Hello,

We equip training workshops at technical colleges with machine-tending cells, and we need about 60 stations a year. Each is a six-axis arm on a short motorised slide, on top of a cabinet that holds its controls. It loads small turned parts into teaching lathes. Price matters, but it has to behave like an industrial machine: call it a middle-priced product.

The usual load is 2.5 kg with its centre up to 100 mm from the tool flange. Now and then it is 5 kg within 60 mm, at half the acceleration. The lathes' chucks lie 900 to 1,200 mm above the floor, and the level flange must get 600 mm beyond the end of the cabinet. The slide should shift the arm by at least 250 mm. Parts must come back to within ±0.05 mm. Our grippers fit ISO 9409-1-31.5-4-M5.

The colleges move the station between machines, so it must roll through a 700 mm doorway and weigh no more than 200 kg for the tail lift. At work it may be fixed to the floor, within 1,200 x 700 mm including the fixings. Supply is 230 V single phase, 10 A, and the station may draw 2 kW.

Students work beside it. A stop must leave the arm holding its place, and a trapped person must be freed without drive power (ISO 10218-1). Only the teacher may allow automatic running. Classes also look at the wiring, so the cabinet must open without tools and show nothing live to the fingers. We connect a guard, an outside stop, a pendant, a network and four inputs.

The rooms are dry, with dust and a little oil mist.

Regards

**Design reasoning**

## What the lathes ask of the arm

The chucks lie around 1,050 mm, so the shoulder axis J2 goes to 720 + 345 = 1,065 mm. With the slide forward, J1 stands 170 mm behind the cabinet's end, so the flange must reach 770 mm from J1.

I take 75 mm from J1 to J2, 365 mm for the upper arm, a 90 mm offset at the elbow, 405 mm to the wrist centre and 80 mm to the flange. J2 to wrist centre is then 365 + √(90² + 405²) = 780 mm. At 900 mm height, the worse end, the level flange gets √(780² − 165²) + 75 + 80 = 917 mm from J1. The elbow can stay bent in use.

The 5 kg load governs: its centre is 140 mm from J5, 555 mm from J3 and 920 mm from J2.

## Main choices

| Question | Taken | Alternative | Why it loses |
|---|---|---|---|
| Slide drive | ball screw 16 x 10 | toothed belt, 100 mm a turn | a 400 W motor (1.27 N m) pulls 1.27·2π/0.1 = 80 N, or 240 N at three times its rating; 265 N is needed before friction, so it wants a reducer too |
| J1 to J4 | hollow reducer, motor beside it on a belt | motor in line | it blocks the bore, and the harness must loop outside the joint |
| Upper arm | on one side | fork round the turret | a second cheek and bearing in line; one crossed roller bearing takes the tilting moment |
| J6 motor | in the forearm, through mitre gears | in the wrist | 97 mm long, it ends 61 mm behind J5 before any coupling, in a fork 65 mm deep; its leads would cross J5 |
| Large links | sand castings | milled from solid | the base alone needs a block of 315 x 240 x 224 mm, 46 kg |
| Frame | slotted profile | welded steel | needs a welding fixture and milled faces; slots take panels, nuts and earth screws as they are |

## Does each axis hold its load?

Rated torque is the lower of the reducer's and the motor's through its gearing, at 62 to 65% efficiency. Link masses are estimates, to be weighed.

| Axis | Worst holding load | Rated / peak | Drive |
|---|---|---|---|
| Slide | (arm 42 + load 5 + carriage 6) kg · 5 m/s² = 265 N | 700 / 2,100 N | 400 W, direct |
| J1 | inertia only | 92 / 157 N m | 400 W, size 32, 100:1 |
| J2 | load 45 + links 19.4 kg · 9.81 · 0.41 m = 123 N m | 137 / 235 | 750 W, size 32, 100:1 |
| J3 | load 27 + forearm and wrist 17 + elbow, nearly balanced, about 2 = 46 N m | 48 / 145 | 200 W, size 25, 100:1 |
| J4 | load 6.9 + wrist 0.5 = 7.4 N m | 16 / 34 | 100 W, size 17, 50:1 |
| J5 | 7.4 N m | 7.8 / 23 | 50 W, size 14, 80:1 |
| J6 | turning the part | 5.2 / 15 | 50 W, size 14, 50:1 |

J3 and J5 have little in hand; the half acceleration allowed at 5 kg keeps their average torque down. J5 leaves 7.8 − 6.9 = 0.9 N m for a wrist that takes about 0.5. J3 passes by only 2 N m on estimated links: if they weigh more, it needs the 400 W motor, which is 16 mm longer, and room for it. J1's output bearing sees an estimated 305 N m from J2's peak with the arm's weight, and 85 N m from the slide's ramp. That is 390 of its 580 N m.

## Keeping it on the floor

With the arm out sideways, the station's weight resists tipping with 161 kg · 9.81 · 0.215 m = 340 N m about the feet. Against 305 N m that leaves too little margin. Eight floor brackets therefore anchor it, and come off before it rolls. On the castors the weight resists with only 156 kg · 9.81 · 0.146 m = 223 N m, so the controller needs a travelling pose: all axes at zero, as drawn, with no load in the gripper. The arm is then folded over the cabinet, with its flange 52 mm inside the end. The brakes hold it there with the main switch off, from before the brackets come off until they are anchored again. How far the station may then tilt on a sill or the tail lift has to be worked out from the weighed parts and their heights. The castors hang 22 mm clear while the feet carry; winding the feet up lets the station down on them.

## The slide and its ends

Two size 25 rails with four blocks carry the carriage. The working stroke is 300 mm, with 20 mm of overrun at each end. A limit sensor trips 18 mm before the buffer. From 500 mm/s, braking at 5 m/s² takes 0.5²/(2·5) = 25 mm, so a runaway can touch the buffer. The moving mass then brings at most ½·53·0.5² = 6.6 J, screw and rotor an estimated 4 J more, and the buffer takes 12 J. A motor that still pushes with 2,100 N would add 2.1 J per millimetre of squeeze. The limit signal must therefore cut the slide's torque even when its control fails; as drawn it only reaches the controller's inputs.

## Getting the leads through the joints

The harness runs through acetal tubes in the bores of J1 to J4, gripped on both sides of each, so only the run between the grips twists. Four wrist leads of 4.5 mm pack to 4.5 · 2.41 = 10.9 mm in J4's bore of 15 mm. No lead crosses J5. The leads of J3 to J6 part at couplers in the upper arm.

In the drag chain, cables of 10.5 mm bend at 52.5 mm, five diameters. Only high-flex cable rated for that will do.

## Students beside it

The stop drops two contactors in series and the safe torque off inputs, and all seven spring-applied brakes close. A held button and a selector free one brake at a time with the drives dead. Their 24 V comes from the mains, so with the mains off no brake opens; a battery for that must still be added. Automatic needs both the selector and the teacher's key.

The doors have neither hinge nor lock: a lip hangs in the lower rail's slot and magnets hold the top. Everything at mains voltage behind them is therefore closed to IP20.

## Materials and processes at 60 a year

| Pieces | Material | Process and what it asks |
|---|---|---|
| Base, turret, upper arm, elbow, forearm, wrist head | A356 | sand cast, then milled at the joints; on the first four mostly 1.5° draft and 5 mm walls |
| J4 nose and shaft, trunnion, wrist cap | 6061-T6 | turned; J4's running seats in one chucking |
| Tool flange, cross shaft | C45 | turned |
| Turret, elbow, motor and forearm covers | ABS | printed, 3 mm skin; moulds don't pay |
| Arm cover, bed, carriage, nut block, deck | 6061-T6 | milled |
| Posts and rails | 6063-T6 | sawn profile |
| Doors, panels, control carrier | DC01 | laser cut and folded |
| Motor plates | S235 | laser cut, slotted for belt tension |
| Cable tubes | acetal | turned |

Motors, reducers, belts, rails, ball screw, chain, controller and switchgear are bought.

## Building and servicing it

The frame comes first, then shelf, controls, end panels and deck. Bed, rails, screw and carriage follow. The arm is stacked from the base up, with the harness threaded as it grows. J1, J3 and J4 get their reducers, motors and belts on the bench; J2's go into the turret, and the wrist's into forearm and wrist head, once these are in place. Covers, the operator box's panels and lid, and the doors close it.

Changing a belt of J1 to J4 means drawing the leads back through that joint. That is the price of an inside harness.

## Check against the brief

The model below still lacks the safe tilt on the castors, the cap on the motors' joint output, a limit signal that cuts the slide's torque even when its control fails, and a battery for the brake release; no station goes out until these are settled.

| Target | Verdict |
|---|---|
| 2.5 kg and 5 kg loads | J2, J4 and J5 hold on the estimated masses; J3 isn't shown to until its links are weighed. J3 and J5 are within about 5% of their rating; motion to be tested |
| 600 mm beyond the cabinet, 900 to 1,200 mm up | met: 747 mm at the worse height, with the slide forward |
| Slide 250 mm | met: 300 mm |
| ±0.05 mm | to be tested |
| ISO 9409-1-31.5-4-M5 | met: four M5 on a 31.5 mm circle, 20 mm recess, 5 mm pin hole |
| 700 mm doorway | not met as it stands: at 506 mm over the feet, brackets off and arm folded, it fits the width, but it may not cross a sill before the safe tilt is known |
| 200 kg | met on the estimate of 156 kg; heavier castings may add 6 kg |
| 1,200 x 700 mm | met: 1,040 x 630 mm over the brackets |
| 230 V, 10 A, 2 kW | not shown yet: the seven motors add up to 1,950 W before losses and the 24 V supply, so they can't all run at full power together. Besides, 2 kW stays within 10 A only at a power factor above 2,000/(230 · 10) = 0.87, which amplifiers with plain rectifiers miss. The controller must therefore cap the motors' joint output at 750 W, at some cost in cycle time; the model has no such cap yet. At 80% efficiency, and with 240/0.88 = 273 W for the 24 V supply, the station draws 750/0.8 + 273 = 1,211 W. At a power factor of 0.6 that is 1,211/(230 · 0.6) = 8.8 A; power and current are to be tested, and the cap lowered if they come out too high |
| Stop, freeing, teacher's key | provided, but freeing works only with the mains on; to be tested |
| Opens without tools, nothing live to touch | met at mains voltage, with IP20 devices; the 24 V terminals are to be checked |
| Connections | met: eight ports |
| Dust and oil mist | shaft seals at J1 to J4, filter at the fan; to be tested |
| Middle price | not costed; pieces and bought parts have to be priced for 60 a year, and the buyer has to be asked for a target price |

Weak spots:
- J3 and J5 are nearly fully used at 5 kg; whether J3 can keep its motor stays open.
- Gripper air and signals have no way inside the arm and must run outside.
- Tilting J5 also turns J6, which the controller must correct.
- The controller must bar poses in which the arm would meet its base or the operator box.

design.py (build123d, millimetres) builds the pieces and their assembly, and ends with product, the parts list, where each made piece names the folder of its shop programs. Its other words: bodies: what moves as one, the first standing still; joins: how the copies of a body hold; joints: a tree, each at 0 in the pose drawn; stops: copies that meet at the end of a range; couples: gears, screws, belts and cables; cables: drawn only; order: each copy with the way it comes from, and how far; show: about six seconds of the product at work; in_place: wound, tied or threaded where it sits; yearly: how many are made in a year; spec: the ratings, loads, sizes and flows of such a product; turn: leaves its place by turning; drives: what moves each axis; tools: tool points with their payload; unit: two parts of one bought reducer or screw; fills: oil, gas, sand, potting or vacuum in a vessel, not drawn; tolerances: datums, sizes and fits that matter, by piece. Part 1 of 6:

FILE: design.py
"""Six-axis arm on a ball-screw slide, on a movable controller cabinet of slotted profile."""

import math
from collections import namedtuple
from functools import cache

from build123d import *


# Threads and fits
PITCH = {3: 0.5, 4: 0.7, 5: 0.8, 6: 1, 8: 1.25, 10: 1.5, 12: 1, 16: 2, 22: 1, 24: 1, 40: 1.5}
CLEAR = {3: 3.4, 4: 4.5, 5: 5.5, 6: 6.6, 8: 9, 10: 11}
CBORE = {3: 6.5, 4: 8, 5: 10, 6: 11, 8: 15, 10: 20}
HEAD = {3: 5.5, 4: 7, 5: 8.5, 6: 10, 8: 13, 10: 16}
KEY = {3: 2.5, 4: 3, 5: 4, 6: 5, 8: 6, 10: 8}
PILOT_PLAY = 0.04  # on the diameter of a pilot
SEAT_PRESS, JOURNAL_PRESS = 0.01, 0.01  # ball bearings: pressed seats M7, journals k5
SEAT_PLAY, SEAT_FLOAT = 0.03, 0.5  # the second bearings of J4 and J5 float: their outer rings slide in seats G7, with so much room along the axis
PIN_PRESS = 0.02  # holes of m6 dowels are reamed so much under size
PIN_PLAY = 0.02  # and so much over size where they slide in
LEAD_IN = 0.5
BLEND = 6  # where two bodies of a casting meet
DRAFT = 1.5
WALL = 5  # castings
SKIN = 3  # printed covers
SEAM = 0.5  # between a cover and its casting

# Cabinet: profile of the 40 series with slot 8
LENGTH, WIDTH = 880, 470
FRAME_Z0, FRAME_Z1 = 105, 605
BAR = 40
SLOT, LIP, SLOT_DEPTH, CORE_BORE = 8.2, 4.3, 12.5, 6.8
POST_L = FRAME_Z1 - FRAME_Z0
LONG_L, CROSS_L, MIDDLE_L = LENGTH - 4 * BAR, WIDTH - 2 * BAR, POST_L - 4 * BAR
END_X, SIDE_Y = LENGTH / 2 - BAR / 2, WIDTH / 2 - BAR / 2  # centre lines of the end and side frames
POST_X = LENGTH / 2 - BAR
POST_THREAD = 20
GUSSET, GUSSET_W, GUSSET_T, GUSSET_HOLE = 40, 36, 5, 24
PANEL_T, PANEL_R, PANEL_SET, PANEL_GAP, PANEL_CORNER = 1.5, 1.5, 2, 1.5, 47
DOOR, DOOR_X, DOOR_FLANGE = MIDDLE_L, (LONG_L + BAR) / 4, 15
DOOR_SILL, DOOR_LIP = 20.5, 8  # the lower flange ends in a lip that hangs in the rail's slot
MID_Z = (FRAME_Z0 + FRAME_Z1) / 2
HANDLE, HANDLE_CUT, HANDLE_Z, CATCH_Z = (104, 58), (96, 50), 438, 440
END_H, END_FLANGE, END_SCREW_Z = POST_L - 2 * BAR, 26, 120
SHEET_PLAY, SHIM = 1, 16  # shelf and end panels go in with so much play a side; a slotted shim, picked to suit, then fills it at each screw
SHEET_W = CROSS_L - 2 * SHEET_PLAY
FAN, FAN_HOLES, FAN_D, FAN_Z, FAN_T, GUARD_T = 120, 105, 104, 405, 25, 5
PORTS = [(y, z) for z in (276, 227) for y in (60, 0, -60, -120)]
PORT_D, MAINS_PORT, MAINS_D = 24, (130, 226), 40
FLANGE_PORTS, PORT_FLANGE, PORT_FLANGE_T, PORT_FLANGE_HOLES = (1, 2, 3, 5, 7), 38, 3, 31
SAFETY_PORTS = {"guard": 1, "outside stop": 2, "pendant": 3}  # the last of the eight is the network's, and the other four are inputs
VENT_D, VENT_PITCH, VENTS, VENT_DROP, WIRE_GUARD_T = 10, 16, (15, 7), 60, 1.6  # as much area as the fan's opening
SHELF_L, SHELF_T, SHELF_Z, SHELF_FLANGE, SHELF_SCREW_X = LENGTH - 2 * BAR - 2, 2, 147, 28, 300
FOOT_PLATE, FOOT_PLATE_T = (135, 150), 15
FOOT_D, CASTOR_X, CASTOR_Y, CASTOR_HOLES, CASTOR_H, WHEEL_D, CASTOR_TRAIL = 76, 340, 160, 46, 68, 50, 14
FOOT_ANCHORS = (56, 7)  # two holes in each foot's base: their distance and diameter
PLATE_SCREW_Y = 110
BRACKET_X, BRACKET_Z0, BRACKET_Z1, BRACKET_T, BRACKET_TOE, BRACKET_RIB = 127, 15, 190, 8, 80, (32, 95)
BRACKET_DROP = BRACKET_Z0  # its slots let it down to the floor; it is unscrewed before the station rolls
DECK_T = 20
DECK_Z = FRAME_Z1 + DECK_T
DECK_RAIL_SCREWS = [(x, y) for x in (-200, 0, 200) for y in (-SIDE_Y, SIDE_Y)] + [(-END_X, -20), (END_X, 0)]
DECK_POST_SCREWS = [(x, y) for x in (POST_X - BAR / 2, POST_X + BAR / 2) for y in (-SIDE_Y, SIDE_Y)]
DECK_SINK = 11
WAY_X, CHAIN_Y, MAINS_WAY_Y = -335, -165, 135
DECK_WAYS = [(WAY_X, y) for y in (CHAIN_Y, 0, MAINS_WAY_Y)]  # cable ways under the operator box
DECK_WAY_D, SLEEVE_WALL = 50, 2

# Operator box
BOX_L, BOX_H, LID_T = 195, 265, 10
BOX_X0, BOX_X1 = -END_X, -END_X + BOX_L - BAR
BOX_X, BOX_RAIL_L, BOX_TOP = (BOX_X0 + BOX_X1) / 2, BOX_L - 2 * BAR, DECK_Z + BOX_H
BOX_POSTS = [(x, y) for x in (BOX_X0, BOX_X1) for y in (-SIDE_Y, SIDE_Y)]
BOX_SIDE_SCREWS = [(BOX_X, -SIDE_Y), (BOX_X, SIDE_Y)]
LID_RAIL_SCREWS = [(x, y) for x in (BOX_X0, BOX_X1) for y in (-90, 90)] + BOX_SIDE_SCREWS
INSET_T, INSET_DEEP, INSET_IN = 1.5, 7.6, 4  # panels whose folded edges lie in the slots
INSET_REACH, INSET_EAR = SLOT_DEPTH - 0.5, 14  # their ears and top edge end just short of the slots' floors
INSET_W, INSET_H = CROSS_L + 2 * INSET_IN, BOX_H - BAR + INSET_REACH
SIDE_INSET_W, SIDE_INSET_H = BOX_RAIL_L + 2 * INSET_IN, INSET_H - BAR + SLOT_DEPTH
BUTTON_HOLE = 22.5  # IEC 60947-5-1, 22 mm devices
CONTROLS = {"Main switch": (145, 688), "Mode selector": (70, 712), "Start button": (70, 665), "Key switch": (-60, 712), "Reset button": (-60, 665), "Emergency stop": (-135, 688)}
MODE_CONTROLS = ("Mode selector", "Key switch")
RELEASE_CONTROLS = {"Brake selector": (0, 160), "Release button": (0, 105)}  # in the box's far side
SHROUD = (30, 25, 10)  # the release button lies inside a collar: its outside, bore and height
CARRIER_W, CARRIER_H, CARRIER_T, CARRIER_FOOT, CARRIER_SCREW = 340, 115, 3, 32, 20  # an angle behind the panel takes the push on the controls
PANEL_X = BOX_X0 - INSET_DEEP / 2
CARRIER_SCREWS = [(PANEL_X + INSET_T + CARRIER_SCREW, y) for y in (-100, 5, 108)]
MOTOR_NOTCH, SENSOR_NOTCH, CHAIN_NOTCH = (-33, 33, 90), (-48, -33, 32), (-193, -135, 42)  # in the box's back: from y, to y, height
FILLER = (20, 80, 26)  # closes the notches under the slide motor

# Controls on the shelf
SHELF_TOP = SHELF_Z + SHELF_T
CONTROLLER, CONTROLLER_X = (400, 300, 150), 130
AMPLIFIER, AMPLIFIER_X = (50, 150, 160), -140
DIN_X, DIN_L, DIN_H = -255, 370, 7.5  # top-hat rail 35, EN 60715
MODULES = {"Breaker": (152, 36, 70), "Mains filter": (110.5, 45, 75), "Contactor": (64.5, 45, 85), "Safety relay": (-27.5, 45, 110), "24 V supply": (-71, 40, 124), "Terminal block": (-110, 36, 45),
           "Earth block": (-150, 42, 45)}  # y, width, height
MODULE_L, SUPPLY_L = 84, 124  # across the rail
CONTACTOR_PITCH, EARTH_PITCH = 46, 6
CONTROLLER_SCREWS = [(CONTROLLER_X + x, y) for x in (-170, 170) for y in (-160, 160)]
AMPLIFIER_SCREWS = [(AMPLIFIER_X, -83), (AMPLIFIER_X, 83)]
DIN_SCREWS = [(DIN_X, -176), (DIN_X, 176)]
CLINCH_HOLE = 5.4
# Earth studs, pressed in flush, each at its place in its sheet
SHELF_STUDS, PORT_STUD, CARRIER_STUD, PANEL_STUD = ((-320, -150), (-180, -168)), (160, -70), (40, 100), (40, 145)
BACK_STUD, SIDE_STUD, DOOR_STUD = (100, 130), (0, 60), (90, 10.5)
FRAME_EARTH, DECK_EARTH, EARTH_THREAD = (-380, -CROSS_L / 2, 330), (-335, -75), 10  # earth screws
CONTROLLER_EARTH, AMPLIFIER_EARTH = (-180, -140), (-15, -62)  # the earth screws on top of the two cases
SLOT_WASHER_D = 14  # the frame's earth washer spans the slot
STUD_D, STUD_L, EARTH_WASHER_T, EARTH_TAG_T, EARTH_TAG_L, EARTH_BARREL = 4, 10, 0.5, 1, 12, 4

# Slide
J1_X = 115
STROKE, OVERRUN = (-145, 155), 20  # beyond the working stroke the carriage has room to brake
TRAVEL = (STROKE[0] - OVERRUN, STROKE[1] + OVERRUN)
BED_X0, BED_X1, BED_W, BED_T, BED_SHOULDER, CHANNEL_W, CHANNEL_Z = -177, 393, 200, 40, 3, 70, 32
BED_L, BED_X, BED_TOP = BED_X1 - BED_X0, (BED_X0 + BED_X1) / 2, DECK_Z + BED_T + BED_SHOULDER
BED_SCREWS = [(x, y) for x in (-150, 20, 220, 375) for y in (-54, 54)]
BED_SINK = 15
RAIL_Y, RAIL_W, RAIL_H, RAIL_PITCH, RAIL_SINK, RAIL_Z = 85, 23, 22, 60, 9, DECK_Z + BED_T  # profile rail 25
RAIL_SCREWS = [(BED_X + RAIL_PITCH * k, y) for y in (-RAIL_Y, RAIL_Y) for k in range(-4, 5)]
BLOCK_H, BLOCK_W, BLOCK_L, BLOCK_HOLES, BLOCK_X = 40, 48, 84, 35, 55
BLOCKS = [(x, y) for y in (-RAIL_Y, RAIL_Y) for x in (-BLOCK_X, BLOCK_X)]
BLOCK_SCREWS = [(x + i * BLOCK_HOLES / 2, y + j * BLOCK_HOLES / 2) for x, y in BLOCKS for i in (-1, 1) for j in (-1, 1)]
CARRIAGE_Z, CARRIAGE_T, CARRIAGE_W, CARRIAGE_CORNER, CARRIAGE_SINK = RAIL_Z + BLOCK_H, 15, 244, 4, 6.5
SUPPORT_H, SUPPORT_HOLES = 25, 46  # BK12 and BF12
SCREW_Z, SCREW_X0, SCREW_X1, SCREW_LEAD = DECK_Z + CHANNEL_Z + SUPPORT_H, -103, 372, 10
FIXED_L, FIXED_ROWS, FLOATING_L, FLOATING_ROWS = 25, (6, 19), 20, (10,)
SUPPORT_SCREWS = [(x + row, j * SUPPORT_HOLES / 2) for x, rows in ((SCREW_X0 - FIXED_L, FIXED_ROWS), (SCREW_X1, FLOATING_ROWS)) for row in rows for j in (-1, 1)]
NUT_X, NUT_D, NUT_PCD, NUT_FLANGE = 90, 28, 38, 10
NUT_BLOCK_L, NUT_BLOCK_W, NUT_WING, NUT_BLOCK_DOWN, NUT_WING_DOWN = 40, 56, 114, 22, 5
NUT_BLOCK_SCREWS = [(NUT_X + x, y) for x in (10, 30) for y in (-38, 38)]
MOUNT_T, MOUNT_W, MOUNT_UP, MOUNT_SCREW_Y = 12, 64, 32, 20
SLIDE_MOTOR_X = BED_X0 - MOUNT_T
BUFFER_Y, BUFFER_Z, BUFFER_D, BUFFER_L, BUFFER_STUD, STOP_BLOCK = 46, 686, 25, 17, 10, (38, 20, 30)
STOP_FACES = (NUT_X + TRAVEL[0] - BUFFER_L, NUT_X + NUT_BLOCK_L + TRAVEL[1] + BUFFER_L)
STOP_HOLES = (21, 32)
STOP_GROOVES = [(STOP_FACES[0] - STOP_BLOCK[0], STOP_FACES[0] + 0.5), (STOP_FACES[1] - 0.5, STOP_FACES[1] + STOP_BLOCK[0])]  # each block backs on its groove's wall
STOP_SCREWS = [(STOP_FACES[0] - x, BUFFER_Y) for x in STOP_HOLES] + [(STOP_FACES[1] + x, BUFFER_Y) for x in STOP_HOLES]
SENSOR_FACE, SENSOR_PAST = 14, 2  # from its screw to its face; the nut block's wing trips it so far past the stroke
SENSORS = [(x - SENSOR_FACE, -53) for x in (NUT_X + STROKE[0] - SENSOR_PAST, 54, NUT_X + NUT_BLOCK_L + STROKE[1] + SENSOR_PAST)]  # limit, home, limit
CHAIN_W, CHAIN_H, CHAIN_R, CHAIN_PITCH = 50, 35, 52.5, 25
CHAIN_BEND_X, CHAIN_FIXED_X, CHAIN_MOVING_X, CHAIN_END_L = 116, -309, 0, 24
CHAIN_CABLE_D, CHAIN_CABLE_Y, CHAIN_END_T = 10.5, (6, -6), 9  # power and signal
CHAIN_UPPER_Z = DECK_Z + 2 * CHAIN_R
CHAIN_FIXED_SCREWS = [(CHAIN_FIXED_X + 12, CHAIN_Y + y) for y in (-12, 12)]
CHAIN_MOVING_SCREWS = [(CHAIN_MOVING_X + 12, CHAIN_Y + y) for y in (-12, 12)]
HOOD_T, HOOD_X0, HOOD_X1, HOOD_Y, HOOD_UP, HOOD_DOWN, HOOD_SCREWS = 2, -5, 62, -195, 39, 24, (12, 48)
HOOD_FLOOR_X, HOOD_STRIP = CHAIN_MOVING_X + CHAIN_END_L, 10  # the floor ends with the chain's end link, which the bend never reaches

J2_X, J2_Z, UPPER_ARM, ELBOW_OFFSET, FOREARM, WRIST = 75, 345, 365, 90, 405, 80
LEAN, DIP, BOW = 39, 19, 60  # upper arm back from upright, forearm below level, wrist below the forearm
FOOT_Z = CARRIAGE_Z + CARRIAGE_T

# Hollow strain wave units: seat on z = 0, output above, input end below
Unit = namedtuple("Unit", "size od flange pcd screws m body depth out low bore shaft out_d out_pcd out_m in_d in_pcd in_m hub seal grip pin")
UNIT_17 = Unit(17, 84, 7, 74, 12, 3, 64, 28.5, 20, -35.5, 19, 24, 54, 40, 3, 32, 25.5, 3, 65, 80, 15, 3)
UNIT_25 = Unit(25, 115, 9, 102, 12, 4, 90, 27.5, 21, -33.5, 29, 35, 76, 57, 4, 42, 35.5, 3, 100, 120, 10, 4)
UNIT_32 = Unit(32, 147, 11, 132, 12, 5, 115, 32.5, 25, -39.5, 36, 44, 97, 72, 5, 54, 45, 4, 130, 150, 12, 5)
SPIGOT, SEAL_W, RING_UP, TUBE_FLANGE = 3, 8, 6, 2  # pilot on the output, lip seal, housing ring above the output face
TUBE = {17: (18, 15), 25: (27, 24), 32: (34, 31)}  # outside and bore; the leads in them pack to 10.9, 14.9 and 17.4 at most
TUBE_COLLAR = {17: 32, 25: 47, 32: 60}
HUB_HOLE = {17: 18, 25: 40, 32: 50}
# A dowel clocks each link on its output. It is pressed into the link on the bench and slides into the output, so the press doesn't load the crossed roller bearing
PINS = {3: (10, 6), 4: (14, 8), 5: (16, 9)}  # its length, and how deep it is pressed in
SPOT_DEPTH, HUB_SPOT, J4_SEAT_D, FORE_SPOT, FOOT_SPOT = 1.5, {25: 67, 32: 86}, 81, 50, 18  # machined seats of screw heads
# Short size 14 units of the wrist: flange at the input end, on z = 0
WRIST_OD, WRIST_FLANGE, WRIST_PCD, WRIST_BODY, WRIST_OUT, WRIST_OUT_D, WRIST_OUT_PCD, WRIST_PILOT, WRIST_SPIGOT = 66, 4, 59, 50, 29, 40, 30, 24, 2
WRIST_PILOT_L, WRIST_SHAFT_D, WRIST_SHOULDER_D, WRIST_SHOULDER = 1, 8, 10, 1.5
WRIST_PIN, WRIST_PIN_ANGLE = 3, 22.5  # on the screws' circle

# AC servo motors with brake and absolute encoder
Servo = namedtuple("Servo", "watts flange length pilot pcd m ear shaft shaft_l key_l grams")
SERVO_50 = Servo(50, 40, 97, 30, 46, 4, 5, 8, 15, 10, 600)
SERVO_100 = Servo(100, 40, 109, 30, 46, 4, 5, 8, 17, 12, 700)
SERVO_200 = Servo(200, 60, 110, 50, 70, 5, 7, 14, 30, 20, 1400)
SERVO_400 = Servo(400, 60, 126, 50, 70, 5, 7, 14, 30, 20, 1700)
SERVO_750 = Servo(750, 80, 144, 70, 90, 6, 10, 19, 35, 25, 2800)
PLUG_BACK, PLUG_OUT, KEY_Z, SHAFT_FLAT = 32, 8, 4, 0.8
SLIM_PLUG, PLUG_PITCH = (8, 6), 7  # flange 40 has two, which pass the bore of J4
KEYS = {8: (3, 1.8, 1.4), 14: (5, 3, 2.3), 19: (6, 3.5, 2.8)}  # DIN 6885 A by shaft: width and height, depth in the shaft and in the hub

# Belt stages: tooth pitch, belt width, pulley width, teeth of the driven and the motor pulley and of the belt
Stage = namedtuple("Stage", "pitch belt width driven motor teeth")
STAGE_1, STAGE_2, STAGE_3 = Stage(5, 9, 13, 42, 36, 72), Stage(5, 15, 19, 44, 38, 71), Stage(5, 9, 13, 36, 30, 63)
STAGE_4, STAGE_5 = Stage(3, 6, 11, 44, 28, 68), Stage(3, 6, 9, 24, 24, 120)
PULLEY_GAP = 2.5  # between a pulley and the motor plate
# Motor plates: thickness, screw, and the ears' places from the motor's axis, +x toward the joint
Plate = namedtuple("Plate", "servo t m ears")
PLATE_J1 = Plate(SERVO_400, 5, 5, ((-7, -41), (-7, 41)))  # its screws lie beside the motor, behind the service lid
PLATE_60, PLATE_80 = Plate(SERVO_200, 5, 5, ((37, -41), (37, 41))), Plate(SERVO_750, 6, 6, ((30, -54), (30, 54)))
PLATE_J4, PLATE_WRIST = Plate(SERVO_100, 4, 4, ((17, -37), (17, 37))), Plate(SERVO_50, 4, 3, ((-46, 0), (34, 0)))
TENSION = 1.5  # each way in the ears' slots

# Harness: its heights in base, turret and upper arm, and the P-clips that hold it
BASE_RUN_Z, BASE_RUN_ANGLE, TURRET_RUN_Z, TURRET_RUN_Y, HARNESS_Z, ELBOW_RUN_Y = 57, 168, 260, 30, 32, 30
# Each motor has two leads of loose ETFE cores in a braided sleeve, without a jacket, so that they can twist in the joints.
# Power: three phases and earth, 0.34 mm2 (1.35 over each, 3.3 laid up) or, for J1 and J2, 0.75 mm2 (1.75 and 4.2). Signal: four pairs of 0.14 mm2 (0.85 and 3.4) in a spiral screen (0.6).
LEAD_D, BIG_LEAD_D = 4.5, 5  # over the sleeve, which adds 0.5
TEN_CLIP, EIGHT_CLIP, CHAIN_CLIP = 17, 14, 10  # bores: ten leads pack to 17.4, eight to 14.9, and the chain's cables are 10.5
CLIP_W, CLIP_WALL, CLIP_REACH, CLIP_LEG, CLIP_BOSS, CLIP_THREAD = 12, 2.3, 7, 1.6, 12, 9
ARM_CLIP_X, BASE_CLIP_R, TURRET_CLIP_R, ELBOW_CLIP_Z, CHAIN_CLIP_Y = (55, 298), 108, 48, 64, -52
# The four wrist leads are gripped in the forearm's rear wall: a plate squeezes a slit rubber insert by a tenth
GLAND_L, GLAND_PRESS, GLAND_PCD, GLAND_HOLE, GLAND_PLATE, GLAND_PLATE_T, GLAND_SCREWS = 10, 0.4, 10, 4.5, (33, 18), 2, ((-21, 0), (21, 0))
COUPLER, COUPLER_PITCH, COUPLER_PLAY = (19, 8.3, 28), (23, 12.5), 0.2  # the leads of J3 to J6 unplug in the upper arm
COUPLER_X, COUPLER_BRACKET, COUPLER_T, COUPLER_FLOOR, COUPLER_SCREW = 110, (64, 34, 20), 1.5, 13, (13, 26)  # its bracket: width, height and foot

# Base
FOOT_BACK, FOOT_FRONT, FOOT_HALF, FOOT_T, FOOT_BOLTS = -120, 132, 120, 14, 102
FOOT_SEAT = FOOT_T - SPOT_DEPTH
FOOT_DOWELS, DOWEL_D, DOWEL_L = [(-110, -84), (120, 84)], 6, 24  # a round pin and a diamond pin
DOWEL_POSITION = 0.035  # of their holes in foot and carriage; the diamond pin takes up what the two distances then differ by
DRUM_R, DRUM_FRONT, DRUM_CORNER, DRUM_H, BULGE_X, BULGE_HALF = 118, 111, 65, 180, 131, 76
NECK_R, J1_SEAT, J1_STOP = 81, 189, (-112, 8, 224)
BOX_BACK, BOX_HALF, BOX_Z0, BOX_Z1, BOX_WINDOW, BOX_LID_T = -183, 65, 11, 96, (102, 64), 2
BOX_TAPER = 2  # of each side, from floor to top
BOX_MID = (BOX_Z0 + BOX_Z1) / 2
BOX_SCREWS = [(y, z) for y in (-56, 56) for z in (-35, 35)]
BOX_LID_THREAD = 7  # blind
# Flange sockets in the connector box's far side, where a hand gets round their plugs; the cables come to them under the box
Socket = namedtuple("Socket", "x z d flange holes")
POWER_SOCKET, SIGNAL_SOCKET, SOCKET_FLANGE_T = Socket(-129, BASE_RUN_Z, 24, 32, 25), Socket(-160, 72, 19, 26, 20), 3
BASE_EARTH = (-103, -33, 60)  # seat of the arm's earth screw
SERVICE_LID, SERVICE_WINDOW, SERVICE_SCREWS, SERVICE_Z = (108, 144), (96, 112), (72, 128), 90  # way to the motor and belt of J1
BOARD, BOARD_T, BOARD_HOLES, BOARD_PLUG_X, STANDOFF = (92, 56), 1.6, (82, 46), 38, 10
CELL_X, CELL_Y, HOLDER_PEGS, HOLDER_PEG_D = 16, 9.5, ((-2.75, -6), (-49.23, 6)), 2.64  # two AA holders

# Turret
TURRET_X, TURRET_R, TURRET_Z0, TURRET_Z1, TURRET_FLOOR, TURRET_RIM = 42, 130, 228, 428, 9, 250
TURRET_EDGES = (14, 22)
TURRET_CLOSED_Y = -60  # on the side of J2 the cast wall runs on from floor to top
TURRET_RIBS, TURRET_RIB_T, TURRET_RIB_Z = (-130, -95, -50, 65), 5, 275  # from the hub to the wall
TURRET_STAY_ANGLE, TURRET_STAY_Z = 143, (260, 297)  # two screws through the cover's skin
TURRET_DRAINS = [(25, 100), (-63, -41)]  # in the floor; they also take the screws of the milling fixture
J2_SEAT, J2_RING_R, J2_RING_BACK = 113, 81, 98
TURRET_POST, TURRET_POST_SCREW, TURRET_SIDE_SCREWS = (-74, -58), (-21, 335), [(118, 278), (118, 385)]
J2_STOP_ANGLE, J2_STOP_R, J2_STOP, J2_STOP_HOLES = 252.5, 99, (18, 32, 16), 20
J2_STOP_PIN, J2_PAD = (8, 20, 10), (12.7, 3)  # its dowel: diameter, length and depth; a bumper on each end
J1_PIN_X, J1_PIN, J1_PIN_DEEP, J1_SLEEVE = 104, (12, 36), 22, 16  # meets the base's stop 1 degree past the range
TURRET_MARK, TURRET_COLLAR = (-108, 14, 16), (14, 10, 18)

# Upper arm: x toward the elbow, z outward from its inner face
ARM_Y, ARM_DEPTH, ARM_COVER_T, ARM_COVER_EDGE, ARM_COVER_RIM = 146, 54, 12, 8, 8
SHOULDER_R, WAIST_X, WAIST_HALF, ELBOW_END_R = 80, 115, 59, 63
ARM_SCREWS = [(x, y) for x in (150, 270) for y in (-50, 50)]
ARM_SCREW_SINK, ARM_PEG = 5, (140, 89, 20)
ARM_DECK, ARM_FRAMES, ARM_WAY = 4, (140, 284), (44, 32)  # a deck under the cover closes the arm to a box; its two frames and the harness's way through them
ARM_OPENINGS = ((0, 50, 137, 36), (UPPER_ARM, 40, 288, 28))  # over each hub: its x and radius, and the end and half width of the slot that runs on from it
ARM_LUG_ANGLE, ARM_LUG = 60.5, (107, 14, 14)  # meets the J2 stop square, 2 degrees past the range: reach, width and height
ARM_EARTH = (68, -26, 18)  # seat of its earth screw

# Elbow housing: x along the forearm, z up from J3
ELBOW_NEAR, ELBOW_FAR, ELBOW_FRONT, ELBOW_TOP, ELBOW_SPLIT, ELBOW_EDGE = 75, 70, 126, 180, -112, 15
ELBOW_SIDE = [(-128, -57, 20), (48, -57, 60), (ELBOW_FRONT, 35, 30), (ELBOW_FRONT, 162, 20), (58, ELBOW_TOP, 200), (-90, ELBOW_TOP, 75), (-146, 122, 70), (-155, 66, 20), (-121, 6, 10)]
ELBOW_STRIP, ELBOW_STRIP_UP, ELBOW_CREASE = 52, 5, (-155, 66, 2)  # the cover's raised strip has a crisp edge over its flat panel
ELBOW_SCALLOP = (14, 27)  # round the cover's two upper screws: diameter, and its floor's height over their seats
ELBOW_POST = (10, 13)  # thickness and height
ELBOW_COVER_LIPS = (-60.5, 163)  # the cover's lower and upper lip end blunt, not in a feather edge
J3_SEAT, J3_RING_R, J3_RING_BACK = 82, 66, 68
ELBOW_VENT = (-42, 14, 6)  # y, z, diameter
J3_MARKS = ((72, 14), (268, 4))  # angle, height
ELBOW_BUMPS, ELBOW_BUMP_D, ELBOW_BUMP_Y = ((30, 178), (76, 173)), 12, 60  # x and z; they run back to the parting line as ribs
ELBOW_BACK_SCREWS = [(-61, 92), (57, 92), (-61, -20)]
HATCH, HATCH_DEPTH = (ELBOW_SPLIT, 40, -53, 56), 38  # cover of the J3 motor on the far side
HATCH_SCREWS = [(-100, 48), (-100, -44), (26, 48), (26, -36)]
J4_WALL = 12
NOSE_L, NOSE_D, NOSE_WAIST, NOSE_COLLAR, NOSE_BORE, NOSE_PILOT_Z = 79, 94, 90, 108, 74, 22
J4_BEARING, J4_BEARING_Z, J4_MARK_Z, MARK_D = (60, 78, 10), 59.5, 71, 10
MARK_ANGLE, MARK_DEPTH, FORE_MARK = 30, 7, (22, -33, 64)
J4_SHAFT_PCD, J4_PILOT, FORE_PIN = 42, 30, (26, 15)  # the forearm's dowel: radius and angle

# Forearm and wrist
FORE_X0, FORE_HALF, FORE_H, FORE_KINK, FORE_R, FORK_HALF, FORK_X = ELBOW_FRONT + NOSE_L + 2, 44, 55, (280, 54), 44, 37, 340
FORE_WALL, FORE_ROOMS, FORE_ACCESS = 12, ((FORE_X0 + 13.5, 290, 48), (302, 334, 44)), 52
FORE_COVER, FORE_COVER_EDGE = 19, 11
FORE_SCREWS = [(x, j * z) for x, z in ((265, 49.5), (345, 44.5), (395, 40)) for j in (-1, 1)]
FORE_REAR_SCREWS = [(FORE_X0 + 6, j * 36) for j in (-1, 1)]
WRIST_MOTOR_Z = 21.5
HEAD_R, HEAD_HALF, HEAD_NOSE_R, J6_SEAT, HEAD_ROOM, HEAD_WALL = 36, 34.5, 34, 36, 38, 4
J5_OUT_Y = FORE_HALF + WRIST_FLANGE - WRIST_OUT
J5_BEARING, CROSS_BEARING, RETAINER_PCD, RETAINER_T = (30, 42, 7), (8, 16, 5), 52, 2
TRUNNION_D, TRUNNION_Y0, TRUNNION_Y1, TRUNNION_PLAY = 40, 22.5, 45, 0.02
WRIST_PULLEY_Y = 49.5
MITRE_TEETH, MITRE_MODULE, MITRE_FACE, MITRE_BACK, MITRE_SCREW = 20, 1, 4.3, 22.5, 17
CAP_D, CAP_TIP_D, CAP_STRAIGHT, CAP_L, CAP_GRIP = 70, 67, 16, 38, 6
CAP_MARK = (-70, 24, 4, 5)  # hole for the zero pin of J6: angle, height, diameter, depth
FLANGE_D, FLANGE_PCD, FLANGE_RECESS, FLANGE_PIN = 40, 31.5, 20, 5  # ISO 9409-1-31.5-4-M5
FLANGE_T, FLANGE_RECESS_DEPTH, FLANGE_GRIP = WRIST - J6_SEAT - WRIST_OUT, 4, 10

UP = (Align.CENTER, Align.CENTER, Align.MIN)
ADD, CUT = Mode.ADD, Mode.SUBTRACT


# ---------------------------------------------------------------- features

def sin(degrees):
    return math.sin(math.radians(degrees))


def cos(degrees):
    return math.cos(math.radians(degrees))


def tan(degrees):
    return math.tan(math.radians(degrees))


def circle_of(pcd, count, start=0):
    return [(pcd / 2 * cos(start + 360 * k / count), pcd / 2 * sin(start + 360 * k / count)) for k in range(count)]


def square_of(x, y=None):
    return [(i * x / 2, j * (y or x) / 2) for i in (-1, 1) for j in (-1, 1)]


def facing(origin, z, x=None):
    return Plane(origin, x_dir=x, z_dir=z).location


def spread(place, points, z=0):
    return [place * Pos(x, y, z) for x, y in points]


def outline(*corners):
    """A sketch through corners (x, y) or (x, y, radius)."""
    points = [c[:2] for c in corners]
    if sum(a[0] * b[1] - a[1] * b[0] for a, b in zip(points, points[1:] + points[:1])) < 0:
        points.reverse()
    with BuildSketch() as shape:
        Polygon(*points, align=None)
        for x, y, *radius in corners:
            if radius and radius[0]:
                fillet(shape.vertices().sort_by_distance((x, y, 0))[0], radius[0])
    return shape.sketch


def panel(x0, x1, y0, y1, radius=0):
    return outline((x0, y0, radius), (x1, y0, radius), (x1, y1, radius), (x0, y1, radius))


def centred(w, h, radius=0):
    return panel(-w / 2, w / 2, -h / 2, h / 2, radius)


def inset(shape, by):
    with BuildSketch() as smaller:
        add(shape)
        if by:
            offset(amount=-by)
    return smaller.sketch


def prism(shape, z0, z1, draft=0, edge=0):
    """The sketch drawn from z0 to z1, with draft, and its far edge rounded."""
    with BuildPart() as body:
        if z1 > z0:
            extrude(Pos(0, 0, z0) * shape, z1 - z0, taper=draft)
        else:
            add(prism(shape, -z0, -z1, draft).mirror(Plane.XY))
        if edge:
            fillet(body.faces().sort_by(Axis.Z)[-1 if z1 > z0 else 0].edges(), edge)
    return body.part


def turned(*profile):
    """Revolved about z through corners (diameter, z) or (diameter, z, radius)."""
    with BuildPart() as body:
        revolve(Plane.XZ * outline(*[(c[0] / 2, *c[1:]) for c in profile]), Axis.Z)
    return body.part


def rod(d, z0, z1, mode=ADD):
    add(Solid.make_cylinder(d / 2, abs(z1 - z0), Plane((0, 0, min(z0, z1)))), mode=mode)


def bore(d, z0, z1):
    rod(d, z0, z1, CUT)


def brick(x0, x1, y0, y1, z0, z1, mode=ADD):
    add(Solid.make_box(x1 - x0, y1 - y0, z1 - z0, Plane((x0, y0, z0))), mode=mode)


def tap_drill(m):
    return round((m - PITCH[m]) * 10 + 0.01) / 10


def drill_depth(m, thread):
    return thread + 2 * PITCH[m] + 0.5


def tapped(places, m, thread):
    """Blind tapped holes, each from its place down its -z."""
    core, deep = tap_drill(m), drill_depth(m, thread)
    with Locations(*places):
        add(turned((0, 0), (m, 0), (m, -thread), (core, -thread), (core, -deep), (0, -deep - 0.3 * core)), mode=CUT)


def drilled(places, d, depth):
    with Locations(*places):
        bore(d, 0, -depth)


def boss(d, z0, z1=0):
    """A cast boss, d across at its free end z1."""
    return turned((0, z0), (d + 2 * abs(z1 - z0) * tan(DRAFT), z0), (d, z1), (0, z1))


def blend(body, shape, radius=BLEND):
    """Adds the shape, with a fillet where it meets the body."""
    add(shape)
    fillet(body.edges(Select.NEW), radius)


def flange(edge, along, out, t, radius, height):
    """A sheet's flange, folded up by 90 degrees: edge is the middle of its outer corner, out points away from the sheet."""
    bend = outline((-radius - t, 0), (0.001, 0, radius + t), (0.001, height), (-t, height), (-t, t, radius - 0.001), (-radius - t, t))
    extrude(Plane(edge, x_dir=out, z_dir=Vector(out).cross(Vector(0, 0, 1))) * bend, along / 2, both=True)


def belt_centres(stage):
    r1, r2 = (n * stage.pitch / (2 * math.pi) for n in (stage.driven, stage.motor))
    c = stage.teeth * stage.pitch / 2
    for _ in range(20):
        a = math.asin((r1 - r2) / c)
        c = (stage.teeth * stage.pitch - r1 * (math.pi + 2 * a) - r2 * (math.pi - 2 * a)) / (2 * math.cos(a))
    return c


def pulley_z(unit, stage):
    """The underside of the pulley on a unit's input."""
    return unit.low + SPIGOT - stage.width


def clip_at(bundle, d):
    """A P-clip round a bundle that runs along the y of its place."""
    return bundle * Pos(0, 0, -d / 2 - CLIP_WALL)


def clip_seat(clip, d):
    return clip * Pos(d / 2 + CLIP_REACH, 0, 0)


def socket_seat(socket):
    lean = BOX_TAPER / (BOX_Z1 - BOX_Z0)
    return facing((socket.x, BOX_HALF - (socket.z - BOX_Z0) * lean, socket.z), (0, 1, lean), (1, 0, 0))


def socket_holes(socket):
    return spread(socket_seat(socket), square_of(socket.holes))


def plate_seat(unit, stage, plate):
    """Where the motor plate's screws go into the housing, in the unit's frame; the motor lies toward -x."""
    return spread(Pos(-belt_centres(stage), 0, pulley_z(unit, stage) - PULLEY_GAP), plate.ears)


# ---------------------------------------------------------------- frames

HERE, FLIP = Pos(), Rot(180, 0, 0)
BASE = Pos(J1_X, 0, FOOT_Z)
J1_IN_BASE = Pos(0, 0, J1_SEAT) * Rot(0, 0, 180)
J2_IN_TURRET = facing((J2_X, -J2_SEAT, J2_Z), (0, -1, 0), (1, 0, 0))
ARM = BASE * facing((J2_X, -ARM_Y, J2_Z), (0, -1, 0), (-sin(LEAN), 0, cos(LEAN)))
ELBOW = BASE * Pos(J2_X - UPPER_ARM * sin(LEAN), 0, J2_Z + UPPER_ARM * cos(LEAN)) * Rot(0, DIP, 0)
J3_IN_ELBOW = facing((0, -J3_SEAT, 0), (0, -1, 0), (1, 0, 0))
J4_IN_ELBOW = facing((ELBOW_FRONT, 0, ELBOW_OFFSET), (1, 0, 0), (0, 0, -1))
FORE = ELBOW * Pos(0, 0, ELBOW_OFFSET)
WRIST_HEAD = FORE * Pos(FOREARM, 0, 0) * Rot(0, BOW, 0)
J1, J2, J3, J4 = BASE * J1_IN_BASE, BASE * J2_IN_TURRET, ELBOW * J3_IN_ELBOW, ELBOW * J4_IN_ELBOW
SIDE = facing((0, 0, 0), (0, -1, 0), (1, 0, 0))  # sketches of x and z, drawn toward -y
AHEAD = facing((0, 0, 0), (1, 0, 0), (0, 1, 0))  # sketches of y and z, drawn toward +x
BEHIND = facing((0, 0, 0), (-1, 0, 0), (0, -1, 0))
OTHER_SIDE = Rot(180, 0, 0)
J5_IN_FORE = facing((FOREARM, -FORE_HALF - WRIST_FLANGE, 0), (0, 1, 0), (1, 0, 0))
J6_IN_HEAD = Pos(J6_SEAT, 0, 0) * AHEAD
J5, J6 = FORE * J5_IN_FORE, WRIST_HEAD * J6_IN_HEAD
J2_OUT_Z, J3_OUT_Z = J2_SEAT + UNIT_32.out - ARM_Y, J3_SEAT + UNIT_25.out - ARM_Y  # the outputs' faces in the upper arm
WRIST_MOTOR_X = FOREARM - math.sqrt(belt_centres(STAGE_5) ** 2 - WRIST_MOTOR_Z ** 2)
WRIST_MOTOR = SIDE * Pos(WRIST_MOTOR_X, WRIST_MOTOR_Z, FORE_HALF)
J2_STOP_IN_TURRET = J2_IN_TURRET * Rot(0, 0, J2_STOP_ANGLE) * Pos(J2_STOP_R, 0, UNIT_32.out + RING_UP)
BOX_LID_IN_BASE = Pos(BOX_BACK, 0, BOX_MID) * BEHIND
SERVICE_IN_BASE = Pos(BULGE_X - SERVICE_Z * tan(DRAFT), 0, SERVICE_Z) * Rot(0, -DRAFT, 0) * AHEAD
TRUNNION_SCREW = Pos(-HEAD_R, (TRUNNION_Y0 + HEAD_HALF) / 2, 0) * BEHIND
HATCH_IN_ELBOW = SIDE * Pos(0, 0, -ELBOW_FAR)
BASE_CLIP = clip_at(Rot(0, 0, BASE_RUN_ANGLE - 90) * Pos(0, BASE_CLIP_R, BASE_RUN_Z) * Rot(0, 180, 0), TEN_CLIP)
TURRET_CLIP = clip_at(Rot(0, 0, math.degrees(math.atan(TURRET_RUN_Y / J2_X)) + 90) * Pos(0, -TURRET_CLIP_R, TURRET_RUN_Z), TEN_CLIP)
ARM_CLIPS = [clip_at(Pos(x, 0, HARNESS_Z) * Rot(0, 0, 90), EIGHT_CLIP) for x in ARM_CLIP_X]
ELBOW_CLIP = clip_at(facing((0, ELBOW_RUN_Y, ELBOW_CLIP_Z), (-1, 0, 0), (0, 1, 0)), EIGHT_CLIP)
CHAIN_CLIPS = [Pos(socket.x, CHAIN_CLIP_Y, BOX_Z0) * Rot(0, 180, 0) for socket in (POWER_SOCKET, SIGNAL_SOCKET)]
BASE_CLIP_SEAT, TURRET_CLIP_SEAT = [clip_seat(p, TEN_CLIP) for p in (BASE_CLIP, TURRET_CLIP)]
ELBOW_CLIP_SEAT, *ARM_CLIP_SEATS = [clip_seat(p, EIGHT_CLIP) for p in (ELBOW_CLIP, *ARM_CLIPS)]
CHAIN_CLIP_SEATS = [clip_seat(p, CHAIN_CLIP) for p in CHAIN_CLIPS]
BASE_EARTH_SEAT, ARM_EARTH_SEAT = Pos(*BASE_EARTH) * FLIP, Pos(*ARM_EARTH)
COUPLER_SEATS = [Pos(COUPLER_X + COUPLER_SCREW[0], j * COUPLER_SCREW[1], COUPLER_FLOOR) for j in (-1, 1)]


# ---------------------------------------------------------------- arm: castings and covers

def unit_seat(unit, wall):
    """Bore, flange room and seal seat of a hollow unit, in the unit's frame."""
    top, body = unit.out + RING_UP, unit.body + PILOT_PLAY
    return turned((0, -wall - 1), (body, -wall - 1), (body, -LEAD_IN), (body + 2 * LEAD_IN, 0), (unit.od + 1, 0), (unit.od + 1, top - SEAL_W), (unit.seal, top - SEAL_W),
                  (unit.seal, top - LEAD_IN), (unit.seal + 2 * LEAD_IN, top), (unit.seal + 2 * LEAD_IN, top + 1), (0, top + 1))


def hub_room(unit):
    """What is cut from a link's hub, with the unit's output face on z = 0."""
    pilot, collar, hole = unit.out_d + PILOT_PLAY, TUBE_COLLAR[unit.size] + 0.2, HUB_HOLE[unit.size]
    return turned((0, -SPIGOT), (pilot + 2 * LEAD_IN, -SPIGOT), (pilot, LEAD_IN - SPIGOT), (pilot, 0), (collar, 0), (collar, TUBE_FLANGE), (hole, TUBE_FLANGE), (hole, unit.grip + 1), (0, unit.grip + 1))


def hub_stub(unit, length):
    """The hub on which the lip seal runs, and its root as cast."""
    root = unit.hub + 6
    return turned((0, -SPIGOT), (unit.hub - 2, -SPIGOT), (unit.hub, 1 - SPIGOT), (unit.hub, HUB_ROOT), (root, HUB_ROOT), (root + 2 * (length - HUB_ROOT) * tan(DRAFT), length), (0, length))


def flange_holes(unit, place=HERE):
    return spread(place, circle_of(unit.pcd, unit.screws, 15))


def output_holes(unit, place=HERE, z=0):
    return spread(place, circle_of(unit.out_pcd, 6 if unit is UNIT_17 else 12), z)


def output_pin(unit, place=HERE, z=0):
    """The dowel's place, midway between two of the output's screws."""
    return place * Rot(0, 0, 30 if unit is UNIT_17 else 15) * Pos(unit.out_pcd / 2, 0, z)


def wrist_pin(start, place=HERE, z=0):
    return place * Rot(0, 0, start + WRIST_PIN_ANGLE) * Pos(WRIST_OUT_PCD / 2, 0, z)


def reamed(places, d, depth):
    """Blind dowel holes; the drill runs on under the reamer."""
    core, deep = round(d - 0.2, 1), depth + 1
    with Locations(*places):
        add(turned((0, 0), (d, 0), (d, -depth), (core, -depth), (core, -deep), (0, -deep - 0.3 * core)), mode=CUT)


FLANGE_THREAD = 9
PLATE_THREAD = 10
HUB_ROOT = RING_UP + 1
J1_BOSS, J2_BOSS, J3_BOSS, J4_BOSS = (13, -38), (14, -46), (12, -37), (10, -42)  # under the motor plates: diameter and root


NECK_TOP = J1_SEAT + UNIT_32.out + RING_UP


def drum_plan(wall):
    r, front, corner = DRUM_R - wall, DRUM_FRONT - wall, DRUM_CORNER - wall
    with BuildSketch() as plan:
        Circle(r)
        split(bisect_by=Plane.YZ, keep=Keep.BOTTOM)
        add(outline((0, -r), (front, -r, corner), (front, r, corner), (0, r)))
    return plan.sketch


def connector_box(start, end):
    return Pos(BOX_BACK, 0, 0) * AHEAD * prism(outline((-BOX_HALF, BOX_Z0), (BOX_HALF, BOX_Z0), (BOX_HALF - BOX_TAPER, BOX_Z1, 5), (BOX_TAPER - BOX_HALF, BOX_Z1, 5)), start, end)


def foot_plan():
    return panel(FOOT_BACK, FOOT_FRONT, -FOOT_HALF, FOOT_HALF, 16)


def bulge_room_plan():
    return panel(30, BULGE_X - WALL - 1, WALL - BULGE_HALF, BULGE_HALF - WALL, 15)


@cache
def base_outside():
    with BuildPart() as body:
        add(prism(drum_plan(0), 0, DRUM_H, DRAFT, 12))
        blend(body, prism(panel(30, BULGE_X, -BULGE_HALF, BULGE_HALF, 20), 0, DRUM_H - 5, DRAFT, 10))  # room for the J1 motor
        blend(body, connector_box(0, 120), 4)
        brick(BOX_BACK, FOOT_BACK + 1, -BOX_HALF, BOX_HALF, 0, BOX_Z0, CUT)  # the box's floor meets the foot square
        add(prism(foot_plan(), 0, FOOT_T, DRAFT, 2))
        add(turned((0, 170), (200, 170), (198, 179), (180, 186), (178, 190), (2 * NECK_R + 1.6, 191, 3), (2 * NECK_R, NECK_TOP), (0, NECK_TOP)))
        x, half, top = J1_STOP
        add(prism(panel(x, -NECK_R - 3, -half - 1.4, half + 1.4, 4), 165, top, DRAFT))  # fixed stop of J1
        add(prism(panel(x + 6, 4 - NECK_R, -half, half), 165, NECK_TOP - 1, DRAFT))  # which a web ties to the neck
    return body.part


@cache
def base_room():
    with BuildPart() as room:
        add(prism(drum_plan(WALL), 0, DRUM_H - 7, DRAFT, 8))
        add(prism(bulge_room_plan(), 0, DRUM_H - 11, DRAFT, 5))
        add(Pos(BOX_BACK, 0, BOX_MID) * AHEAD * prism(centred(*BOX_WINDOW, 8), 0, 16))
        add(Pos(BOX_BACK + 11, 0, 0) * AHEAD * prism(panel(6 - BOX_HALF, BOX_HALF - 6, BOX_Z0 + 7, BOX_Z1 - WALL, 4), 0, 106))
        add(SERVICE_IN_BASE * prism(centred(*SERVICE_WINDOW, 10), -8, 0.5))
        add(BASE_CLIP_SEAT * boss(CLIP_BOSS, BASE_CLIP_SEAT.position.Z - BOX_Z1 + 2), mode=CUT)
        add(BASE_EARTH_SEAT * boss(CLIP_BOSS, BASE_EARTH[2] - BOX_Z1 + 2), mode=CUT)
    return room.part


SOCKET_PLAY, SOCKET_DEEP, CHAIN_CLIP_THREAD = 0.5, 8, 9
BASE_PLATE_SEATS = [J1_IN_BASE * p * FLIP for p in plate_seat(UNIT_32, STAGE_1, PLATE_J1)]
BASE_LID_HOLES, SERVICE_HOLES = spread(BOX_LID_IN_BASE, BOX_SCREWS), spread(SERVICE_IN_BASE, square_of(*SERVICE_SCREWS))

def make_base():
    with BuildPart() as base:
        add(base_outside())
        add(base_room(), mode=CUT)
        with Locations(*BASE_PLATE_SEATS):
            add(boss(*J1_BOSS))
        add(J1_IN_BASE * unit_seat(UNIT_32, 18), mode=CUT)
        tapped(flange_holes(UNIT_32, J1_IN_BASE), 5, FLANGE_THREAD + 1)
        tapped(BASE_PLATE_SEATS, 5, PLATE_THREAD)
        tapped(BASE_LID_HOLES, 4, BOX_LID_THREAD)
        tapped([BASE_EARTH_SEAT], 4, EARTH_THREAD)
        tapped([BASE_CLIP_SEAT], 5, CLIP_THREAD)
        with Locations(*square_of(2 * FOOT_BOLTS)):
            bore(CLEAR[10], 0, FOOT_T)
            bore(FOOT_SPOT, FOOT_SEAT, FOOT_T + 1)
        with Locations(*FOOT_DOWELS):
            bore(DOWEL_D + PIN_PLAY, 0, FOOT_T)
        drilled(SERVICE_HOLES, 4, WALL + 2)
        drilled(CHAIN_CLIP_SEATS, 5, CHAIN_CLIP_THREAD)
        for socket in (POWER_SOCKET, SIGNAL_SOCKET):
            drilled([socket_seat(socket)], socket.d + SOCKET_PLAY, SOCKET_DEEP)
            drilled(socket_holes(socket), 3, SOCKET_DEEP)
    return base.part


def make_connector_lid():
    with BuildPart() as lid:
        extrude(panel(BOX_TAPER - BOX_HALF, BOX_HALF - BOX_TAPER, BOX_Z0 - BOX_MID + 1, BOX_Z1 - BOX_MID - 1, 5), BOX_LID_T)
        drilled(spread(HERE, BOX_SCREWS, BOX_LID_T), CLEAR[4], BOX_LID_T)
        drilled(spread(HERE, square_of(*BOARD_HOLES), BOX_LID_T), CLEAR[3], BOX_LID_T)
    return lid.part


def make_service_lid():
    with BuildPart() as lid:
        extrude(centred(*SERVICE_LID, 8), BOX_LID_T)
        drilled(spread(HERE, square_of(*SERVICE_SCREWS), BOX_LID_T), CLEAR[4], BOX_LID_T)
    return lid.part


def make_battery_board():
    with BuildPart() as board:
        extrude(centred(*BOARD), BOARD_T)
        drilled(spread(HERE, square_of(*BOARD_HOLES), BOARD_T), 3.2, BOARD_T)
        drilled([Pos(CELL_X + x, way * CELL_Y + y, BOARD_T) for way in (-1, 1) for x, y in HOLDER_PEGS], HOLDER_PEG_D, BOARD_T)
    return board.part


@cache
def turret_drum(wall, floor):
    d, z0, z1 = 2 * (TURRET_R - wall), TURRET_Z0 + floor, TURRET_Z1 - wall
    return Pos(TURRET_X, 0, 0) * turned((0, z0), (d - 2 * (J2_Z - z0) * tan(DRAFT), z0, TURRET_EDGES[0] - wall), (d, J2_Z), (d - 2 * (z1 - J2_Z) * tan(DRAFT), z1, TURRET_EDGES[1] - wall), (0, z1))


J2_RING_TOP = UNIT_32.out + RING_UP
J2_WALL = J2_SEAT - J2_RING_BACK
J1_OUT = J1_IN_BASE * Pos(0, 0, UNIT_32.out)
J1_PIN_SEAT = Pos(J1_PIN_X, 0, TURRET_Z0) * FLIP
TURRET_PLATE_SEATS = [J2_IN_TURRET * p * FLIP for p in plate_seat(UNIT_32, STAGE_2, PLATE_80)]
TURRET_COVER_SEATS = [Pos(TURRET_POST[0], *TURRET_POST_SCREW) * BEHIND] + [Pos(TURRET_X, y, z) * BEHIND for y, z in TURRET_SIDE_SCREWS]
TURRET_STAY = Pos(TURRET_X, 0, 0) * Rot(0, 0, TURRET_STAY_ANGLE)
TURRET_STAY_R = TURRET_R - 7
TURRET_STAY_SEATS = [TURRET_STAY * Pos(TURRET_STAY_R, 0, z) * AHEAD for z in TURRET_STAY_Z]
J2_STOP_SCREWS = [(0, -J2_STOP_HOLES / 2), (0, J2_STOP_HOLES / 2)]


@cache
def j2_ring(back, more=0, out=0):
    """The ring round the J2 reducer, with the pad of the stop under it."""
    with BuildPart() as ring:
        with Locations(J2_IN_TURRET):
            rod(2 * (J2_RING_R + more), -back, J2_RING_TOP + more + out)
            add(prism(outline((-58 - more, -50), (-52 - more, -110 - more, 6), (-10 + more, -110 - more, 6), (-4 + more, -50)), -4 - more, J2_RING_TOP + more + out))
    return ring.part


@cache
def turret_outside():
    with BuildPart() as body:
        add(turret_drum(0, 0))
        blend(body, j2_ring(J2_SEAT - 40))
        x, half, high = TURRET_MARK
        add(prism(panel(x, -60, -half, half, 5), TURRET_Z0 + high, TURRET_Z0, DRAFT))  # zero mark of J1
    return body.part


def turret_opening(seam, gap):
    """The part of the drum that is the cover's."""
    corners = (-120, TURRET_CLOSED_Y + seam), (TURRET_X - seam, TURRET_CLOSED_Y + seam, 20 - seam), (TURRET_X - seam, 150), (-120, 150)
    return prism(outline(*corners), TURRET_RIM + gap, TURRET_Z1 + 10)


@cache
def turret_room():
    """The room inside, and all that the cover takes up."""
    floor = TURRET_Z0 + TURRET_FLOOR
    with BuildPart() as ribs:
        for angle in TURRET_RIBS:
            add(Rot(0, 0, angle) * SIDE * prism(outline((HUB_SPOT[32] / 2, floor - 1), (190, floor - 1), (190, TURRET_RIB_Z), (100, TURRET_RIB_Z), (HUB_SPOT[32] / 2, floor + 8)), -TURRET_RIB_T / 2, TURRET_RIB_T / 2))
        add(turret_drum(WALL - 1, 1), mode=Mode.INTERSECT)
    with BuildPart() as room:
        add(turret_drum(WALL, TURRET_FLOOR))
        add(turret_opening(0, 0))
        add(ribs.part, mode=CUT)
        add(j2_ring(J2_WALL), mode=CUT)
        with Locations(J2_IN_TURRET):
            rod(2 * (J2_RING_R - 6), -J2_WALL, 46 - J2_SEAT)
        with Locations(J1_OUT):
            rod(HUB_SPOT[32] + 6, UNIT_32.grip + SPOT_DEPTH, 40)
        add(TURRET_CLIP_SEAT * boss(CLIP_BOSS, -22), mode=CUT)
        add(Pos(J1_PIN_X, 0, 0) * boss(26, floor - 1, TURRET_Z0 + J1_PIN_DEEP + 8), mode=CUT)
        y, z = TURRET_POST_SCREW
        add(prism(panel(TURRET_POST[0], TURRET_POST[1], y - 8, y + 8, 3), TURRET_Z0, z + 9), mode=CUT)
        add(TURRET_STAY * prism(panel(TURRET_STAY_R - 13, TURRET_STAY_R, -7, 7, 3), floor - 1, TURRET_STAY_Z[1] + 8), mode=CUT)
        for y, z in TURRET_SIDE_SCREWS:
            with Locations(Pos(TURRET_X, y, z) * AHEAD):
                rod(15, 0, 16, CUT)
    return room.part


def make_turret():
    u = UNIT_32
    with BuildPart() as turret:
        add(turret_outside())
        add(J1_OUT * hub_stub(u, 16))
        add(turret_room(), mode=CUT)
        with Locations(*TURRET_PLATE_SEATS):
            add(boss(*J2_BOSS))
        add(J2_IN_TURRET * unit_seat(u, J2_WALL), mode=CUT)
        add(J1_OUT * hub_room(u), mode=CUT)
        with Locations(J1_OUT):
            bore(HUB_SPOT[32], u.grip, 25)
        drilled(output_holes(u, J1_OUT, u.grip), CLEAR[u.out_m], u.grip)
        drilled([output_pin(u, J1_OUT, u.grip)], u.pin - PIN_PRESS, u.grip)
        reamed([J1_PIN_SEAT], J1_PIN[0] - PIN_PRESS, J1_PIN_DEEP)
        drilled(spread(HERE, TURRET_DRAINS, TURRET_Z0 + TURRET_FLOOR + 1), CLEAR[6], TURRET_FLOOR + 1)
        tapped(flange_holes(u, J2_IN_TURRET), 5, FLANGE_THREAD + 1)
        tapped(TURRET_PLATE_SEATS, 6, PLATE_THREAD + 2)
        tapped(TURRET_COVER_SEATS + TURRET_STAY_SEATS, 4, 9)
        tapped([TURRET_CLIP_SEAT], 5, CLIP_THREAD)
        tapped(spread(J2_STOP_IN_TURRET, J2_STOP_SCREWS), 6, 16)
        reamed([J2_STOP_IN_TURRET], J2_STOP_PIN[0] - PIN_PRESS, J2_STOP_PIN[2])
    return turret.part


COVER_GRIP, STAY_GRIP = 5, 7


def cover_bosses(seats, outside, length, d=13):
    """Bosses round a cover's screws, as far as they lie within its outside."""
    with BuildPart() as bosses:
        with Locations(*seats):
            rod(d, 0, length)
        add(outside, mode=Mode.INTERSECT)
    return bosses.part


def cover_holes(seats, m, length):
    with Locations(*seats):
        bore(CLEAR[m], 0, COVER_GRIP)
        bore(CBORE[m] + 0.5, COVER_GRIP, length)


def make_turret_cover():
    with BuildPart() as cover:
        add(turret_drum(0, 0))
        add(turret_drum(SKIN, SKIN), mode=CUT)
        add(turret_opening(1, 1), mode=Mode.INTERSECT)
        add(cover_bosses(TURRET_COVER_SEATS, turret_drum(1, 1), 80))
        with Locations(TURRET_COVER_SEATS[0]):
            rod(*TURRET_COLLAR)
        for seat in TURRET_COVER_SEATS[1:]:  # scallops for the screws' heads
            add(seat * prism(panel(-20, 0, -6.5, 6.5), 0, 80) & turret_drum(1, 1))
            add(seat * prism(panel(-20, 0, -4.25, 4.25), COVER_GRIP, 90), mode=CUT)
        with Locations(*TURRET_STAY_SEATS):
            rod(11, 0, STAY_GRIP)
            bore(CLEAR[4], 0, STAY_GRIP)
        cover_holes(TURRET_COVER_SEATS, 4, 90)
    return cover.part


def make_j2_stop():
    w, l, h = J2_STOP
    with BuildPart() as stop:
        Box(w, l, h, align=UP)
        drilled(spread(HERE, J2_STOP_SCREWS, h), CLEAR[6], h)
        bore(J2_STOP_PIN[0] + PIN_PLAY, 0, h)
    return stop.part


def arm_plan(wall=0):
    big, small = SHOULDER_R, ELBOW_END_R
    a = math.degrees(math.atan2(WAIST_HALF, WAIST_X) + math.acos(big / math.hypot(WAIST_X, WAIST_HALF)))
    b = math.degrees(math.atan2(WAIST_HALF, WAIST_X - UPPER_ARM) - math.acos(small / math.hypot(WAIST_X - UPPER_ARM, WAIST_HALF)))
    shoulder, elbow = (big * cos(a), big * sin(a)), (UPPER_ARM + small * cos(b), small * sin(b))
    with BuildSketch() as plan:
        with BuildLine():
            ThreePointArc(shoulder, (-big, 0), (shoulder[0], -shoulder[1]))
            FilletPolyline((shoulder[0], -shoulder[1]), (WAIST_X, -WAIST_HALF), (elbow[0], -elbow[1]), radius=200)
            ThreePointArc((elbow[0], -elbow[1]), (UPPER_ARM + small, 0), elbow)
            FilletPolyline(elbow, (WAIST_X, WAIST_HALF), shoulder, radius=200)
        make_face()
    return inset(plan.sketch, wall)


J2_OUT, J3_OUT = Pos(0, 0, J2_OUT_Z), Pos(UPPER_ARM, 0, J3_OUT_Z)
ARM_CUP_Z = J3_OUT_Z + RING_UP + 2
